**Product**
Front vise hardware for a woodworking bench. We supply the metal mechanism. The owner adds two wooden jaws and a dowel handle.

**Who needs it and why**
Joiners, schools and home woodworkers who build their own benches and want a strong, simple vise that they can fit with hand tools.

**Must fit**
- Bench top 38 mm thick, with the hardware fixed underneath by 1/4 inch lag screws
- Two wooden jaws, each 41 mm thick, the front one held by No. 14 countersunk wood screws
- Handle: 28.6 mm (1 1/8 inch) dowel
- Free bay under the bench: 320 mm wide, reaching 420 mm behind the back of the rear jaw
- The owner must be able to take the front off to fit or change the jaws

**Performance**
- Opens at least 230 mm between the wooden jaws, still fully guided
- A 100 N push, 250 mm out on the handle, clamps with at least 4 kN
- No lasting damage at 4.5 kN, with a board gripped over the height between the hardware and the bench surface
- Stays clamped when the handle is released, also with a freshly waxed mechanism
- No more than a quarter turn of slack when the handle is reversed

**Duty and environment**
- 20 clampings a day for 10 years
- Unheated workshop with damp air and wood dust; no rust that stains the work

**Limits**
- Mass: 9.5 kg at most
- Machine threads to ISO metric standards
- Factory cost: 40 euros at most, packed

**Volume and maker**
- 3,000 a year, in batches
- Made by our own small foundry and machine shop
- Our lathe takes work up to 300 mm long

## Design

**What the clamp has to carry**

The brief asks for 4 kN from 25 N m at the handle, and no damage at 4.5 kN. The mechanism will probably give more than 4 kN for that push, so I size it for 5 kN.

The force doesn't act on the screw's axis. A board standing on the guides and reaching the bench surface is pressed above the screw, so the front tries to tip. That moment sizes the guides and their joints.

**One screw, two rods, no quick release**

The nut is fixed under the bench. A turning screw draws in a front plate, which carries the front jaw. A quick release would save turning: 265 mm of opening takes 53 turns at 5 mm each. But it needs an opening nut and a linkage, and the brief asks for low cost and not for speed. I leave it out.

Two 20 mm rods guide the plate, 170 mm apart. Their axes lie 22 mm below the bench and the screw's axis 37 mm below. The screw stands 60 mm from one rod and 110 mm from the other. The wider gap holds two of the lag screws and the windows in the carriage, though a centred screw would also work.

The rods' upper sides are 12 mm below the bench's underside, and the bench surface is 38 mm above it. The middle of the board is therefore 13 mm above the underside and 50 mm from the screw. The moment is 5 kN x 50 mm = 250 N m.

**Keeping the front square**

The tee that holds the handle presses on the plate through a 38 mm collar. At most, the force moves to the collar's edge and carries 5 kN x 19 mm = 95 N m. The rods share the rest, 78 N m each if the plate is taken as stiff.

At the largest opening that bends the rods by about 1.05°, and the play in the guides adds 0.15°. The plate's 20.5 mm bore on the 19.9 mm journal is 17.5 mm long, so it allows 0.6 / 17.5 = 2.0° before it jams. The 0.5 mm of end play between the screw's shoulder and the tee is used up sooner, at 0.9° between plate and screw, but the screw leans the same way by about 0.7°. Rods of 16 mm would tilt the plate 2.7°, and a single 20 mm rod 2.2°. Rods of 25 mm would add 1.3 kg and use up the mass limit.

**How long the rods are**

Two 41 mm jaws, 230 mm of opening and a 105 mm carriage need 417 mm of rod behind the plate. The bay allows 420 + 82 = 502 mm. I take 452 mm. The working stroke is then 452 - 105 = 347 mm, which leaves 265 mm between the jaws. The 400 mm thread still fills the 50 mm nut boss at that point.

**A thread that holds when waxed**

I choose a single-start Tr28 x 5. Its lead angle is atan(5 / (π x 25.5)) = 3.6°. Waxed steel on iron, with friction of 0.1 on 15° flanks, has a friction angle of 5.9°, so the thread holds. A two-start thread would halve the turns, but at 7.1° the thread alone would no longer hold.

The journal carries the collar's 95 N m at 123 MPa and the pull at 16 MPa, 139 MPa together. I estimate about 265 MPa in the 1 mm radius at the shoulder, still to be tested. A Tr20 x 4, with a 15.5 mm core, would already see 286 MPa before any notch.

The screw is 456 mm long and our lathe takes 300 mm. I buy it in C45 as one rolled, zinc-plated bar with its end machined.

**The nut is the carriage**

A bronze nut would wear better, but it adds a piece, a seat and a fixing. Cut straight into the iron, 45.4 mm of thread at the pitch line gives 9.1 turns. The pressure is 5,000 / (π x 25.5 x 2.5 x 9.1) = 2.7 MPa. That is low enough to save the bronze, and the cost aim decides it.

The carriage stands hard against the rear jaw, so the wood takes the screw's pull and relieves the four lag screws. Each rod runs in two lugs, 79 mm apart between centres and bored to 20.25 mm.

**From handle to jaw**

An 8 mm spring pin joins the tee to the journal. Each of its two shear planes takes 2.5 kN of pull and 1.26 kN from the torque, 2.8 kN together. On 29 mm² of pin that is 96 MPa.

Bronze-faced washers lie on both sides of the plate. The front one takes the clamping force at 5,000 / 754 = 6.6 MPa when the load is central. The rear one takes the light opening load and is sunk flush, so that the wooden jaw lies flat. The stack has 0.5 mm of end play, so that the screw turns freely.

**Holding the rods in iron**

Each rod has an M12 stud with a cap nut. At 55 N m the nut clamps with about 25 kN, and the shoulder starts to open at about 87 N m, against the 78 N m that it carries; a quarter less preload, which is common at a set torque, opens it at 65 N m. If the collar helps less, a rod can see up to 125 N m. For that case it stands 10 mm deep in a close socket, but 0.05 mm of play there strains the stud before the walls help. The socket must become a press fit, and the joint be worked out anew.

**Castings at 3,000 a year**

A welded carriage would need a plate, four bored blocks and a nut, jigged and straightened each time. A sand casting brings them in one piece, and patterns pay at this volume. Carriage, plate and tee are grey iron HT250 with a black powder coat; bores, threads and seats stay bare.

Carriage and plate part near their flat faces, with 1.5° of draft on the outer walls and 2 mm of stock to machine off. The plate's back, sockets and holes are cut in one set-up, so that their centres match the carriage's. The tee is cast round a core for the handle.

The rods are 20 mm bright C45 bar, which needs no turning along its length. At 481 mm they are too long for our 300 mm lathe, so a supplier must step and thread their front ends, and they are chromed. Cap nuts, washers and pin are bought.

**Putting it together**

Wind the screw into the carriage and slide in the rods. Grease the journal, add the rear washer and put on the plate. Tighten the cap nuts with the rods home in their sockets. Add the front washer and the tee, line up the holes and drive in the pin.

There is no opening stop. The owner winds the screw right out and the whole front slides off for fitting the jaws.

**Check against the brief**

- Opening: met, 265 mm against 230.
- Bay: met. Plate and carriage together span 278 mm of 320, and with the jaws closed the rods reach 370 mm of 420.
- Jaws, handle and fixings: met. The handle bore is 30 mm for 28.6 mm, the holes are 7.5 mm for 6.4 mm lag screws and 7 mm for 6.1 mm wood screws, and the front comes off.
- Clamping force: to be tested. With friction of 0.2 in the thread and 0.1 on the greased washer, 25 N m gives 5.0 kN, less the friction in the guides. If the washer runs dry at 0.2 it gives 3.9 kN, which misses. A tall board loads the collar's edge: 4.6 kN with grease, of which dry guides at 0.2 take 0.7 kN, also a miss. Waxed to 0.1, they leave 4.3 kN. The fitting instructions must therefore tell the owner to wax the rods and keep the washer greased: with the handle backed off, the end play opens a 0.5 mm gap at the front washer, and a strip of card carries the grease in.
- Strength at 4.5 kN: to be tested. For 5 kN I estimate 146 MPa at the plate's rim, and 117 to 185 MPa in the carriage without help from the wood, in iron of 250 MPa.
- Holding when waxed: met, 3.6° against 5.9°.
- Slack: met. End play and 0.2 mm in the thread make 0.7 mm, or 50° of turn. If tolerances add 0.3 mm, it is 72° of the 90° allowed, which leaves 0.25 mm for wear.
- Mass: met, 8.29 kg of 9.5.
- ISO threads: met, Tr28 x 5 and M12.
- Wear over 10 years, and rust: to be tested. Fatigue over those 73,000 clampings has yet to be worked out, for the iron and the journal's radius.
- Cost: not costed. The nut cut in the carriage, plain bar for the rods and no quick release serve it. It must be priced against the 40 euros, packed, before release.

The weak spots are my own trade-offs. Grey iron is brittle, and twice the rated force could crack the carriage. With a freshly waxed thread, the same 100 N could reach 6.9 kN, and 185 x 6.9 / 5 = 255 MPa could crack it too. Carriage and plate must be cast in ductile iron 500-7, which yields at 320 MPa and bends before it breaks; it costs more, and our foundry has to show that it can pour it. A worn nut means a new carriage. The rods keep 0.25 mm of play, and nothing warns the owner before the screw leaves the nut. The heavy front could then slide off onto someone's feet, so each rod needs a removable cross pin behind the carriage, sized for a full push on the handle. It takes a little of the 35 mm of spare opening.

The model that follows has neither the new iron nor the pins nor the press-fit sockets. I hold back its release for all three.

design.py (build123d, millimetres) builds the pieces and their assembly, and ends with product, the parts list, where each made piece names the folder of its shop programs. Its other words: bodies: what moves as one, the first standing still; joins: how the copies of a body hold; joints: a tree, each at 0 in the pose drawn; stops: copies that meet at the end of a range; loops: pins that close a linkage; order: each copy with the way it comes from, and how far; show: about six seconds of the product at work; stands: false if it is held, hung or bolted down; mounted: what a wall, door or bench holds; comes_out: pulls right out; yearly: how many are made in a year; spec: the ratings, loads, sizes and flows of such a product; turn: leaves its place by turning; lead: screwed in along its way.

FILE: design.py
"""Front vise mechanism for a woodworking bench, lying on its mounting face."""
from math import cos, radians, sin, tan

from build123d import *


# Layout: the screw lies along y at x = 0, and the carriage's front face is y = 0
SCREW_Z, ROD_Z = 37, 22
ROD_XS = (-60, 110)
TURNS_OPEN = 45.5
END_PLAY = 0.5  # hub, washers and the two pin holes can take 0.3 of it

# Castings
DRAFT, STOCK = 1.5, 2
ROOT_R, EDGE_R, CHAMFER = 3, 1, 1

# Thread: ISO 2904 Tr28 x 5
SCREW_D, PITCH, THREAD_ANGLE = 28, 5, 30
PITCH_D, ROOT_D, NUT_BORE, NUT_ROOT_D = 25.5, 22.5, 23, 28.5
THREAD_PLAY = 0.1  # each groove is so much wider than basic, which gives ISO 2903 7H/7e
LEAD_IN = 3.5  # the ends of screw and nut are coned to beyond the thread's root
LEAD_L = LEAD_IN * tan(radians(30))

# Carriage
CARRIAGE_L, BASE_T = 105, 10
LUG_R, LUG_L = 15, 26
GUIDE_D, GUIDE_LEAD, GUIDE_SLOPE = 20.25, 5, 14  # bored to slide on stock bar
NUT_R, NUT_L = 20, 50
EAR_X, EAR_W = -101, 28
FIX_D, FIX_XS, FIX_YS = 7.5, (EAR_X, 64), (EAR_W / 2, CARRIAGE_L - EAR_W / 2)  # for 1/4 inch lag screws
WINDOWS = ((58, 42, 48, 32), (24, 81, 40, 14))  # x, y, length, width

# Face plate: the screw's axis is its z, and its back is z = 0
TIPS, TIP_R, PEAK, PEAK_R = ((-88, -19), (145, -19)), 18, (0, 8.5), 25
PLATE_T, WEB_T, RIM_W = 18, 12, 6
POCKET_DRAFT, POCKET_R, FLOOR_R = 5, 3, 2
HUB_D, HUB_FACE_D, HUB_T, HUB_SLOPE = 45, 41.5, 19, 45
BOSSES, BOSS_D = [(x, ROD_Z - SCREW_Z) for x in ROD_XS], 35
SEAT_D, SEAT_T = 26, 16.5
SOCKET_D, SOCKET_L, STUD_HOLE = 20.05, 10, 12.5  # the sockets locate the rods and take their bending
BORE_D = 20.5  # lets the loaded plate tilt without jamming on the journal
RECESS_D = 38.5  # sinks the rear washer flush, so that the wooden jaw lies flat
JAW_HOLES, JAW_D, SINK_D, SINK_ANGLE = (*TIPS, (45, -4)), 7, 15, 82  # for No. 14 countersunk wood screws

# Tee: its thrust face is z = 0, and its parting is y = 0
TUBE_D, TUBE_L, HANDLE_D = 40, 68, 30  # for a 1 1/8 inch dowel
RIM_D, RIM_L, STEP_L, END_DRAFT, SEAM = 49, 9, 1.5, 0.5, 0.4
NECK_D, NECK_L, COLLAR_D, COLLAR_L = 33, 52, 38, 9
NECK_BORE = 20

# ISO 6525 thrust washers, and the ISO 8752 spring pin as fitted (8.5 to 8.8 across when free)
WASHER_D, WASHER_BORE, WASHER_T = 38, 22, 1.5
PIN_D, PIN_L, PIN_WALL, PIN_SLIT, PIN_AT = 8, 32, 1.5, 1, 20

# Lead screw: one rolled bar; its shoulder is z = 0
THREAD_L = 400
TEE_AT = HUB_T + WASHER_T + END_PLAY
JOURNAL_D, JOURNAL_L, JOURNAL_R = NECK_BORE - 0.1, 56, 1

# Guide rod: its shoulder is z = 0
ROD_D, ROD_L = 20, 452 + SOCKET_L
STUD_D, STUD_L = 12, 19  # M12

# DIN 1587 M12 cap nut
CAP_AF, CAP_HEX, CAP_D, CAP_H, CAP_THREAD = 18, 9.6, 17.1, 24, 14.4

UP, DOWN = (Align.CENTER, Align.CENTER, Align.MIN), (Align.CENTER, Align.CENTER, Align.MAX)
PARTING = Plane.XY.offset(-STOCK)
HANDLE = Plane.YZ.shift_origin((0, 0, NECK_L))


def groove_width(depth):
    """Width of a thread groove so far beyond the pitch line."""
    return PITCH / 2 + THREAD_PLAY - 2 * depth * tan(radians(THREAD_ANGLE / 2))


def thread_groove(mouth_d, floor_d, length):
    """The turns of a trapezoidal groove from z = 0 down to -length."""
    top, floor = groove_width(-abs(mouth_d - PITCH_D) / 2) / 2, groove_width(abs(floor_d - PITCH_D) / 2) / 2
    with BuildPart() as turn:
        with BuildLine() as path:
            Helix(PITCH, PITCH, PITCH_D / 2)
        with BuildSketch(Plane.XZ):
            Polygon((mouth_d / 2, -top), (floor_d / 2, -floor), (floor_d / 2, floor), (mouth_d / 2, top), align=None)
        sweep(path=path.line, is_frenet=True)
    return [Pos(0, 0, -k * PITCH) * turn.part for k in range(length // PITCH + 2)]


def on_axis(x, z, out=0):
    """A place on an axis of the vise, so far in front of the carriage; its z points to the front."""
    return Location((x, -out, z), (90, 0, 0))


def drafted(face, height, angle):
    """A face extruded along z; its walls lean in by the angle."""
    with BuildPart() as prism:
        extrude(face, height, dir=(0, 0, 1))
        draft(prism.faces().filter_by(Plane.XY, reverse=True), Plane.XY.offset(face.center().Z), angle)
    return prism.part


def lean(z):
    """How far the carriage's drafted walls stand back at height z."""
    return (z + STOCK) * tan(radians(DRAFT))


def foot(z, r):
    """Half the width, at the parting, of a drafted lug whose top has radius r about height z."""
    return r / cos(radians(DRAFT)) + lean(z)


def lug(x, z, r, y0, y1):
    """A round-topped lug that stands on the parting, with draft on all sides."""
    dx, dz = r * cos(radians(DRAFT)), r * sin(radians(DRAFT))
    with BuildPart() as part:
        with BuildSketch(Plane.XZ.offset(-y0)):
            with BuildLine():
                sides = Polyline((x - dx, z + dz), (x - foot(z, r), -STOCK), (x + foot(z, r), -STOCK), (x + dx, z + dz))
                ThreePointArc(sides @ 1, (x, z + r), sides @ 0)
            make_face()
        extrude(amount=y1 - y0, dir=(0, 1, 0))
        draft(part.faces().filter_by(Plane.XZ), PARTING, DRAFT)
        ends = part.faces().sort_by(Axis.Y)
        fillet((ends[0].edges() + ends[-1].edges()).filter_by_position(Axis.Z, 0, z + r), 1.5 * EDGE_R)
    return part.part


def mouth(d, width, depth):
    """The cone that chamfers a bore at z = 0; it runs on 0.5, past a leaning face."""
    with BuildPart() as cone:
        with Locations((0, 0, -depth)):
            Cone(d / 2, d / 2 + width * (depth + 0.5) / depth, depth + 0.5, align=UP)
    return cone.part


def carriage_casting():
    """The carriage as cast, with stock on its mounting face."""
    front, rear = -LUG_L, CARRIAGE_L + LUG_L  # the outline trims the lugs flush
    with BuildPart() as casting:
        with Locations((0, CARRIAGE_L / 2, -STOCK)):
            Box(3 * CARRIAGE_L, 2 * CARRIAGE_L, BASE_T + STOCK, align=UP)
        for x in ROD_XS:
            add([lug(x, ROD_Z, LUG_R, front, LUG_L), lug(x, ROD_Z, LUG_R, CARRIAGE_L - LUG_L, rear)])
        add(lug(0, SCREW_Z, NUT_R, front, NUT_L))
        top = casting.faces().filter_by(Plane.XY).sort_by(Axis.Z)[-1]
        fillet([edge for root in top.inner_wires() for edge in root.edges()], ROOT_R)
        with BuildSketch(PARTING, mode=Mode.PRIVATE) as outline:
            with Locations((sum(ROD_XS) / 2, CARRIAGE_L / 2)):
                Rectangle(ROD_XS[1] - ROD_XS[0] + 2 * foot(ROD_Z, LUG_R), CARRIAGE_L)
            with Locations(*[((EAR_X + ROD_XS[0]) / 2, y) for y in FIX_YS]):
                SlotCenterToCenter(ROD_XS[0] - EAR_X, EAR_W)
            fillet(outline.vertices().filter_by(lambda v: EAR_X + 1 < v.X < 0 and FIX_YS[0] < v.Y < FIX_YS[1]), ROOT_R)
        add(drafted(outline.sketch.face(), SCREW_Z + 2 * NUT_R, DRAFT), mode=Mode.INTERSECT)
        fillet(casting.edges(Select.NEW).filter_by_position(Axis.Z, BASE_T - 0.1, BASE_T + 0.1), EDGE_R)
        with BuildSketch(PARTING, mode=Mode.PRIVATE) as windows:
            for x, y, length, width in WINDOWS:
                with Locations((x, y)):
                    RectangleRounded(length, width, ROOT_R)
        add([drafted(face, 2 * BASE_T, -DRAFT) for face in windows.sketch.faces()], mode=Mode.SUBTRACT)
        fillet(casting.edges(Select.NEW).group_by(Axis.Z)[-1], EDGE_R)
    return casting.part


def make_carriage():
    with BuildPart() as carriage:
        add(carriage_casting())
        split(bisect_by=Plane.XY)
        with Locations(*[(x, y, BASE_T) for x in FIX_XS for y in FIX_YS]):
            Hole(FIX_D / 2)
        for x in ROD_XS:
            with Locations(on_axis(x, ROD_Z)):
                Hole(GUIDE_D / 2)
            with Locations(*[on_axis(x, ROD_Z, -y - lean(ROD_Z)) for y in (0, CARRIAGE_L - LUG_L)]):
                add(mouth(GUIDE_D, GUIDE_LEAD * tan(radians(GUIDE_SLOPE)), GUIDE_LEAD), mode=Mode.SUBTRACT)
        with Locations(on_axis(0, SCREW_Z, -lean(SCREW_Z)), on_axis(0, SCREW_Z, lean(SCREW_Z) - NUT_L) * Rot(X=180)):
            add(mouth(NUT_BORE, LEAD_IN, LEAD_L), mode=Mode.SUBTRACT)
        with Locations(on_axis(0, SCREW_Z)):
            Hole(NUT_BORE / 2)
            for turn in thread_groove(NUT_BORE - 1, NUT_ROOT_D, NUT_L):  # cut in the iron
                add(turn, mode=Mode.SUBTRACT)
    return carriage.part


def plate_casting():
    """The face plate as cast, with stock on its back and its hub."""
    with BuildSketch() as spine:
        Polygon(*TIPS, PEAK, align=None)
        fillet(spine.vertices().sort_by(Axis.Y)[-1], PEAK_R)
    with BuildPart() as casting:
        with BuildSketch(PARTING):
            offset(spine.sketch, TIP_R)
        extrude(amount=PLATE_T + STOCK, taper=DRAFT)
        with BuildSketch(Plane.XY.offset(WEB_T), mode=Mode.PRIVATE) as pockets:
            offset(spine.sketch, TIP_R - RIM_W)
            Circle(HUB_D / 2, mode=Mode.SUBTRACT)
            with Locations(*BOSSES):
                Circle(BOSS_D / 2, mode=Mode.SUBTRACT)
            fillet(pockets.vertices().filter_by_position(Axis.X, TIPS[0][0] + 1, TIPS[1][0] - 1), POCKET_R)
        add([drafted(face, PLATE_T, -POCKET_DRAFT) for face in pockets.sketch.faces()], mode=Mode.SUBTRACT)
        fillet(casting.edges().filter_by_position(Axis.Z, WEB_T - 0.1, WEB_T + 0.1), FLOOR_R)
        fillet(casting.edges().group_by(Axis.Z)[-1], EDGE_R)
        with BuildSketch(Plane.XY.offset(PLATE_T)):
            Circle(HUB_FACE_D / 2)
        extrude(amount=HUB_T + STOCK - PLATE_T, taper=HUB_SLOPE)
    return casting.part


def make_face_plate():
    with BuildPart() as plate:
        add(plate_casting())
        split(bisect_by=Plane.XY)
        split(bisect_by=Plane.XY.offset(HUB_T), keep=Keep.BOTTOM)
        with Locations(Plane.YX):
            CounterBoreHole(BORE_D / 2, RECESS_D / 2, WASHER_T)
        with Locations(*BOSSES):
            Cylinder(SOCKET_D / 2, SOCKET_L, align=UP, mode=Mode.SUBTRACT)
        with Locations(*[(x, y, PLATE_T) for x, y in BOSSES]):
            CounterBoreHole(STUD_HOLE / 2, SEAT_D / 2, PLATE_T - SEAT_T)
        with Locations(*[(x, y, WEB_T) for x, y in JAW_HOLES]):
            CounterSinkHole(JAW_D / 2, SINK_D / 2, counter_sink_angle=SINK_ANGLE)
    return plate.part


def tee_casting():
    """The outside of the tee as cast, with stock on its thrust face."""
    end, step = TUBE_L / 2, TUBE_L / 2 - RIM_L
    with BuildPart() as casting:
        with BuildSketch(Plane.XZ.shift_origin((0, 0, NECK_L))) as tube:
            Polygon((0, 0), (end, 0), (end, HANDLE_D / 2), (end - END_DRAFT, RIM_D / 2), (step, RIM_D / 2), (step - STEP_L, TUBE_D / 2), (0, TUBE_D / 2), align=None)
            fillet(tube.vertices().filter_by(lambda v: v.X > 0 and v.Y > HANDLE_D / 2 + 1), 1.5 * EDGE_R)
            mirror(about=Plane.YZ)
        revolve(axis=Axis(HANDLE.origin, HANDLE.z_dir))
        with BuildSketch(Plane.YZ) as neck:
            Polygon((0, -STOCK - 1), (COLLAR_D / 2, -STOCK), (COLLAR_D / 2, COLLAR_L), (NECK_D / 2, COLLAR_L + STEP_L), (NECK_D / 2, NECK_L), (0, NECK_L), align=None)
            fillet(neck.vertices().filter_by_position(Axis.Y, COLLAR_L, COLLAR_L + STEP_L), 1.5 * EDGE_R)
        revolve(axis=Axis.Z)
        fillet(casting.edges(Select.NEW), ROOT_R)
        with BuildSketch(Plane.XZ):  # the parting's seam along tube, rims, neck and collar
            with Locations((0, NECK_L)):
                Rectangle(2 * step + RIM_L, TUBE_D + 2 * SEAM)
                with GridLocations(2 * step + RIM_L, 0, 2, 1):
                    Rectangle(RIM_L - 2 * STEP_L, RIM_D + 2 * SEAM)
            for d, length in ((NECK_D, NECK_L), (COLLAR_D, COLLAR_L - STEP_L)):
                Rectangle(d + 2 * SEAM, length, align=(Align.CENTER, Align.MIN))
        extrude(amount=SEAM, both=True)
    return casting.part


def make_tee():
    with BuildPart() as tee:
        add(tee_casting())
        split(bisect_by=Plane.XY)
        with Locations(HANDLE):
            Hole(HANDLE_D / 2)
        with Locations(Plane.YX):
            CounterSinkHole(NECK_BORE / 2, NECK_BORE / 2 + CHAMFER / 2, NECK_L, 90)  # opens into the handle's bore
        with Locations(Plane.XZ.shift_origin((0, 0, PIN_AT))):
            Hole(PIN_D / 2)
    return tee.part


def make_lead_screw():
    with BuildPart() as screw:
        with BuildSketch(Plane.XZ) as profile:
            Polygon((0, -THREAD_L), (SCREW_D / 2 - LEAD_IN, -THREAD_L), (SCREW_D / 2, LEAD_L - THREAD_L), (SCREW_D / 2, 0), (JOURNAL_D / 2, 0), (JOURNAL_D / 2, JOURNAL_L), (0, JOURNAL_L), align=None)
            chamfer(profile.vertices().group_by(Axis.Y)[-1].sort_by(Axis.X)[-1], CHAMFER)
            chamfer(profile.vertices().filter_by_position(Axis.Y, 0, 0).sort_by(Axis.X)[-1], CHAMFER / 2)
            fillet(profile.vertices().filter_by_position(Axis.Y, 0, 0).sort_by(Axis.X)[0], JOURNAL_R)
        revolve(axis=Axis.Z)
        with Locations(Plane.XZ.shift_origin((0, 0, TEE_AT + PIN_AT))):
            Hole(PIN_D / 2)
        add(thread_groove(SCREW_D + 1, ROOT_D, THREAD_L), mode=Mode.SUBTRACT)
    return screw.part


def make_guide_rod():
    with BuildPart() as rod:
        Cylinder(ROD_D / 2, ROD_L, align=DOWN)
        chamfer(rod.edges().sort_by(Axis.Z)[0], CHAMFER)
        Cylinder(STUD_D / 2, STUD_L, align=UP)
        chamfer(rod.edges().sort_by(Axis.Z)[-1], CHAMFER)
    return rod.part


def make_thrust_washer():
    with BuildPart() as washer:
        Cylinder(WASHER_D / 2, WASHER_T, align=UP)
        Hole(WASHER_BORE / 2)
    return washer.part


def make_spring_pin():
    with BuildPart() as pin:
        Cylinder(PIN_D / 2, PIN_L)
        chamfer(pin.edges().filter_by(GeomType.CIRCLE), CHAMFER / 2)
        Hole(PIN_D / 2 - PIN_WALL)
        Box(PIN_D, PIN_SLIT, PIN_L, align=(Align.MIN, Align.CENTER, Align.CENTER), mode=Mode.SUBTRACT)
    return pin.part


def make_cap_nut():
    with BuildPart() as nut:
        Cylinder(CAP_AF / 2 / cos(radians(30)), CAP_HEX, align=UP)
        chamfer(nut.edges().filter_by(GeomType.CIRCLE), 1.2 * CHAMFER)
        with BuildSketch():
            RegularPolygon(CAP_AF / 2, 6, major_radius=False)
        extrude(amount=CAP_HEX, mode=Mode.INTERSECT)
        Cylinder(CAP_D / 2, CAP_H - CAP_D / 2, align=UP)
        with Locations((0, 0, CAP_H - CAP_D / 2)):
            Sphere(CAP_D / 2)
        Cylinder(STUD_D / 2, CAP_THREAD, align=UP, mode=Mode.SUBTRACT)
    return nut.part


SHOULDER = TURNS_OPEN * PITCH  # how far the screw's shoulder stands in front of the carriage
BACK = SHOULDER + END_PLAY
SHUT = BACK  # the face plate meets the carriage
WORK_Z = -13  # the middle of work that is held between the rods and the top of a 38 mm bench
STROKE = min(THREAD_L - NUT_L, ROD_L - SOCKET_L - CARRIAGE_L)  # with the nut and all four lugs fully engaged
PULL_OUT = ROD_L - SOCKET_L - BACK  # there is no opening stop: the front winds right out, for fitting the jaws

if __name__ == "__main__":
    rod, washer, nut = make_guide_rod(), make_thrust_washer(), make_cap_nut()
    assembly = Compound(children=[
        Location() * make_carriage(),  # Carriage-1
        on_axis(0, SCREW_Z, SHOULDER) * make_lead_screw(),  # Lead screw-1
        on_axis(0, SCREW_Z, BACK) * washer,  # Thrust washer-1
        on_axis(0, SCREW_Z, BACK) * make_face_plate(),  # Face plate-1
        on_axis(0, SCREW_Z, BACK + HUB_T) * washer,  # Thrust washer-2
        on_axis(0, SCREW_Z, SHOULDER + TEE_AT) * make_tee(),  # Tee-1
        Location((0, -SHOULDER - TEE_AT - PIN_AT, SCREW_Z)) * make_spring_pin(),  # Spring pin-1
        *[on_axis(x, ROD_Z, BACK + SOCKET_L) * rod for x in ROD_XS],  # Guide rod
        *[on_axis(x, ROD_Z, BACK + SEAT_T) * nut for x in ROD_XS],  # Cap nut
    ])

FRONT, REAR = [0, -1, 0], [0, 1, 0]
product = {
    "name": "Woodworking front vise mechanism",
    "yearly": 3000,
    "pieces": {  # the castings are grey iron HT250, and their black paint is a powder coat
        "Carriage": {"folder": "carriage", "material": "cast iron", "finish": "black paint"},
        "Face plate": {"folder": "face_plate", "material": "cast iron", "finish": "black paint"},
        "Tee": {"folder": "tee", "material": "cast iron", "finish": "black paint"},
        "Lead screw": {"bought": f"DIN 103 lead screw Tr28x5 7e, rolled, {THREAD_L} long, with a cross-drilled {NECK_BORE} x {JOURNAL_L} journal", "material": "steel C45", "finish": "zinc steel"},  # one bar, as screw makers sell it with the end machined; the lathe takes only 300
        "Guide rod": {"folder": "guide_rod", "material": "steel C45", "finish": "chrome"},
        "Thrust washer": {"bought": "ISO 6525 thrust washer 22 x 38 x 1.5, bronze-faced steel", "material": "steel", "finish": "zinc steel"},  # greased, with the bronze toward what turns
        "Cap nut": {"bought": "DIN1587 M12", "finish": "chrome"},
        "Spring pin": {"bought": "ISO 8752 spring pin 8 x 32", "material": "spring steel", "finish": "blackened steel"},
    },
    "bodies": {
        "carriage": ["Carriage-1"],
        "jaw": ["Face plate-1", "Guide rod-1", "Guide rod-2", "Cap nut-1", "Cap nut-2", "Thrust washer-1", "Thrust washer-2"],  # the washers float on the journal
        "spindle": ["Lead screw-1", "Tee-1", "Spring pin-1"],
    },
    "joins": [["Spring pin-1", "Tee-1", "press"], ["Spring pin-1", "Lead screw-1", "press"]],
    "joints": [
        {"name": "turn", "type": "screw", "on": "carriage", "moves": "spindle", "at": [0, 0, SCREW_Z], "axis": REAR, "pitch": PITCH, "range": [360 * (TURNS_OPEN - THREAD_L / PITCH), 360 * SHUT / PITCH], "comes_out": True},
        {"name": "close", "type": "slide", "on": "carriage", "moves": "jaw", "at": [ROD_XS[1], 0, ROD_Z], "axis": REAR, "range": [-PULL_OUT, SHUT], "comes_out": True},
    ],
    "loops": [{"between": ["jaw", "spindle"], "at": [0, -BACK - HUB_T / 2, SCREW_Z], "axis": REAR}],  # the journal in the face plate, without its end play
    "stops": [{"joint": "turn", "at": 360 * SHUT / PITCH, "between": ["Face plate-1", "Carriage-1"]}],  # on a bench the owner's wooden jaws meet first
    "order": [
        {"put": ["Carriage-1"]},
        {"put": ["Lead screw-1"], "from": FRONT, "travel": THREAD_L - SHOULDER + PITCH, "lead": PITCH, "at": [0, 0, SCREW_Z]},
        {"put": ["Guide rod-1", "Guide rod-2"], "from": FRONT, "travel": PULL_OUT + 10},
        {"put": ["Thrust washer-1"], "from": FRONT, "travel": JOURNAL_L + 10},
        {"put": ["Face plate-1"], "from": FRONT, "travel": JOURNAL_L + 10},
        {"put": ["Cap nut-1", "Cap nut-2"], "from": FRONT, "travel": CAP_H},  # to 55 N m, with the rods home in their sockets
        {"put": ["Thrust washer-2"], "from": FRONT, "travel": JOURNAL_L},
        {"put": ["Tee-1"], "from": FRONT, "travel": JOURNAL_L},
        {"put": ["Spring pin-1"], "from": [0, 0, 1], "travel": PIN_L + 10},
    ],
    "show": [{"move": {"turn": 720}, "seconds": 1.5}, {"move": {"turn": 360 * TURNS_OPEN}, "seconds": 2.5, "steady": True}, {"move": {"turn": 0}, "seconds": 2}],
    "spec": {
        "work": [{"drive": "turn", "by": "hand", "out": "close", "travel": STROKE, "newtons": 5000}],
        "loads": [{"on": "Face plate-1", "newtons": 5000, "way": FRONT, "at": [0, -BACK, WORK_Z]}, {"joint": "turn", "newton_metres": 25}],  # 100 N on the owner's dowel, at 250 mm
        "grams": 8290,
    },
    "stands": False,
    "mounted": ["Carriage-1"],
}
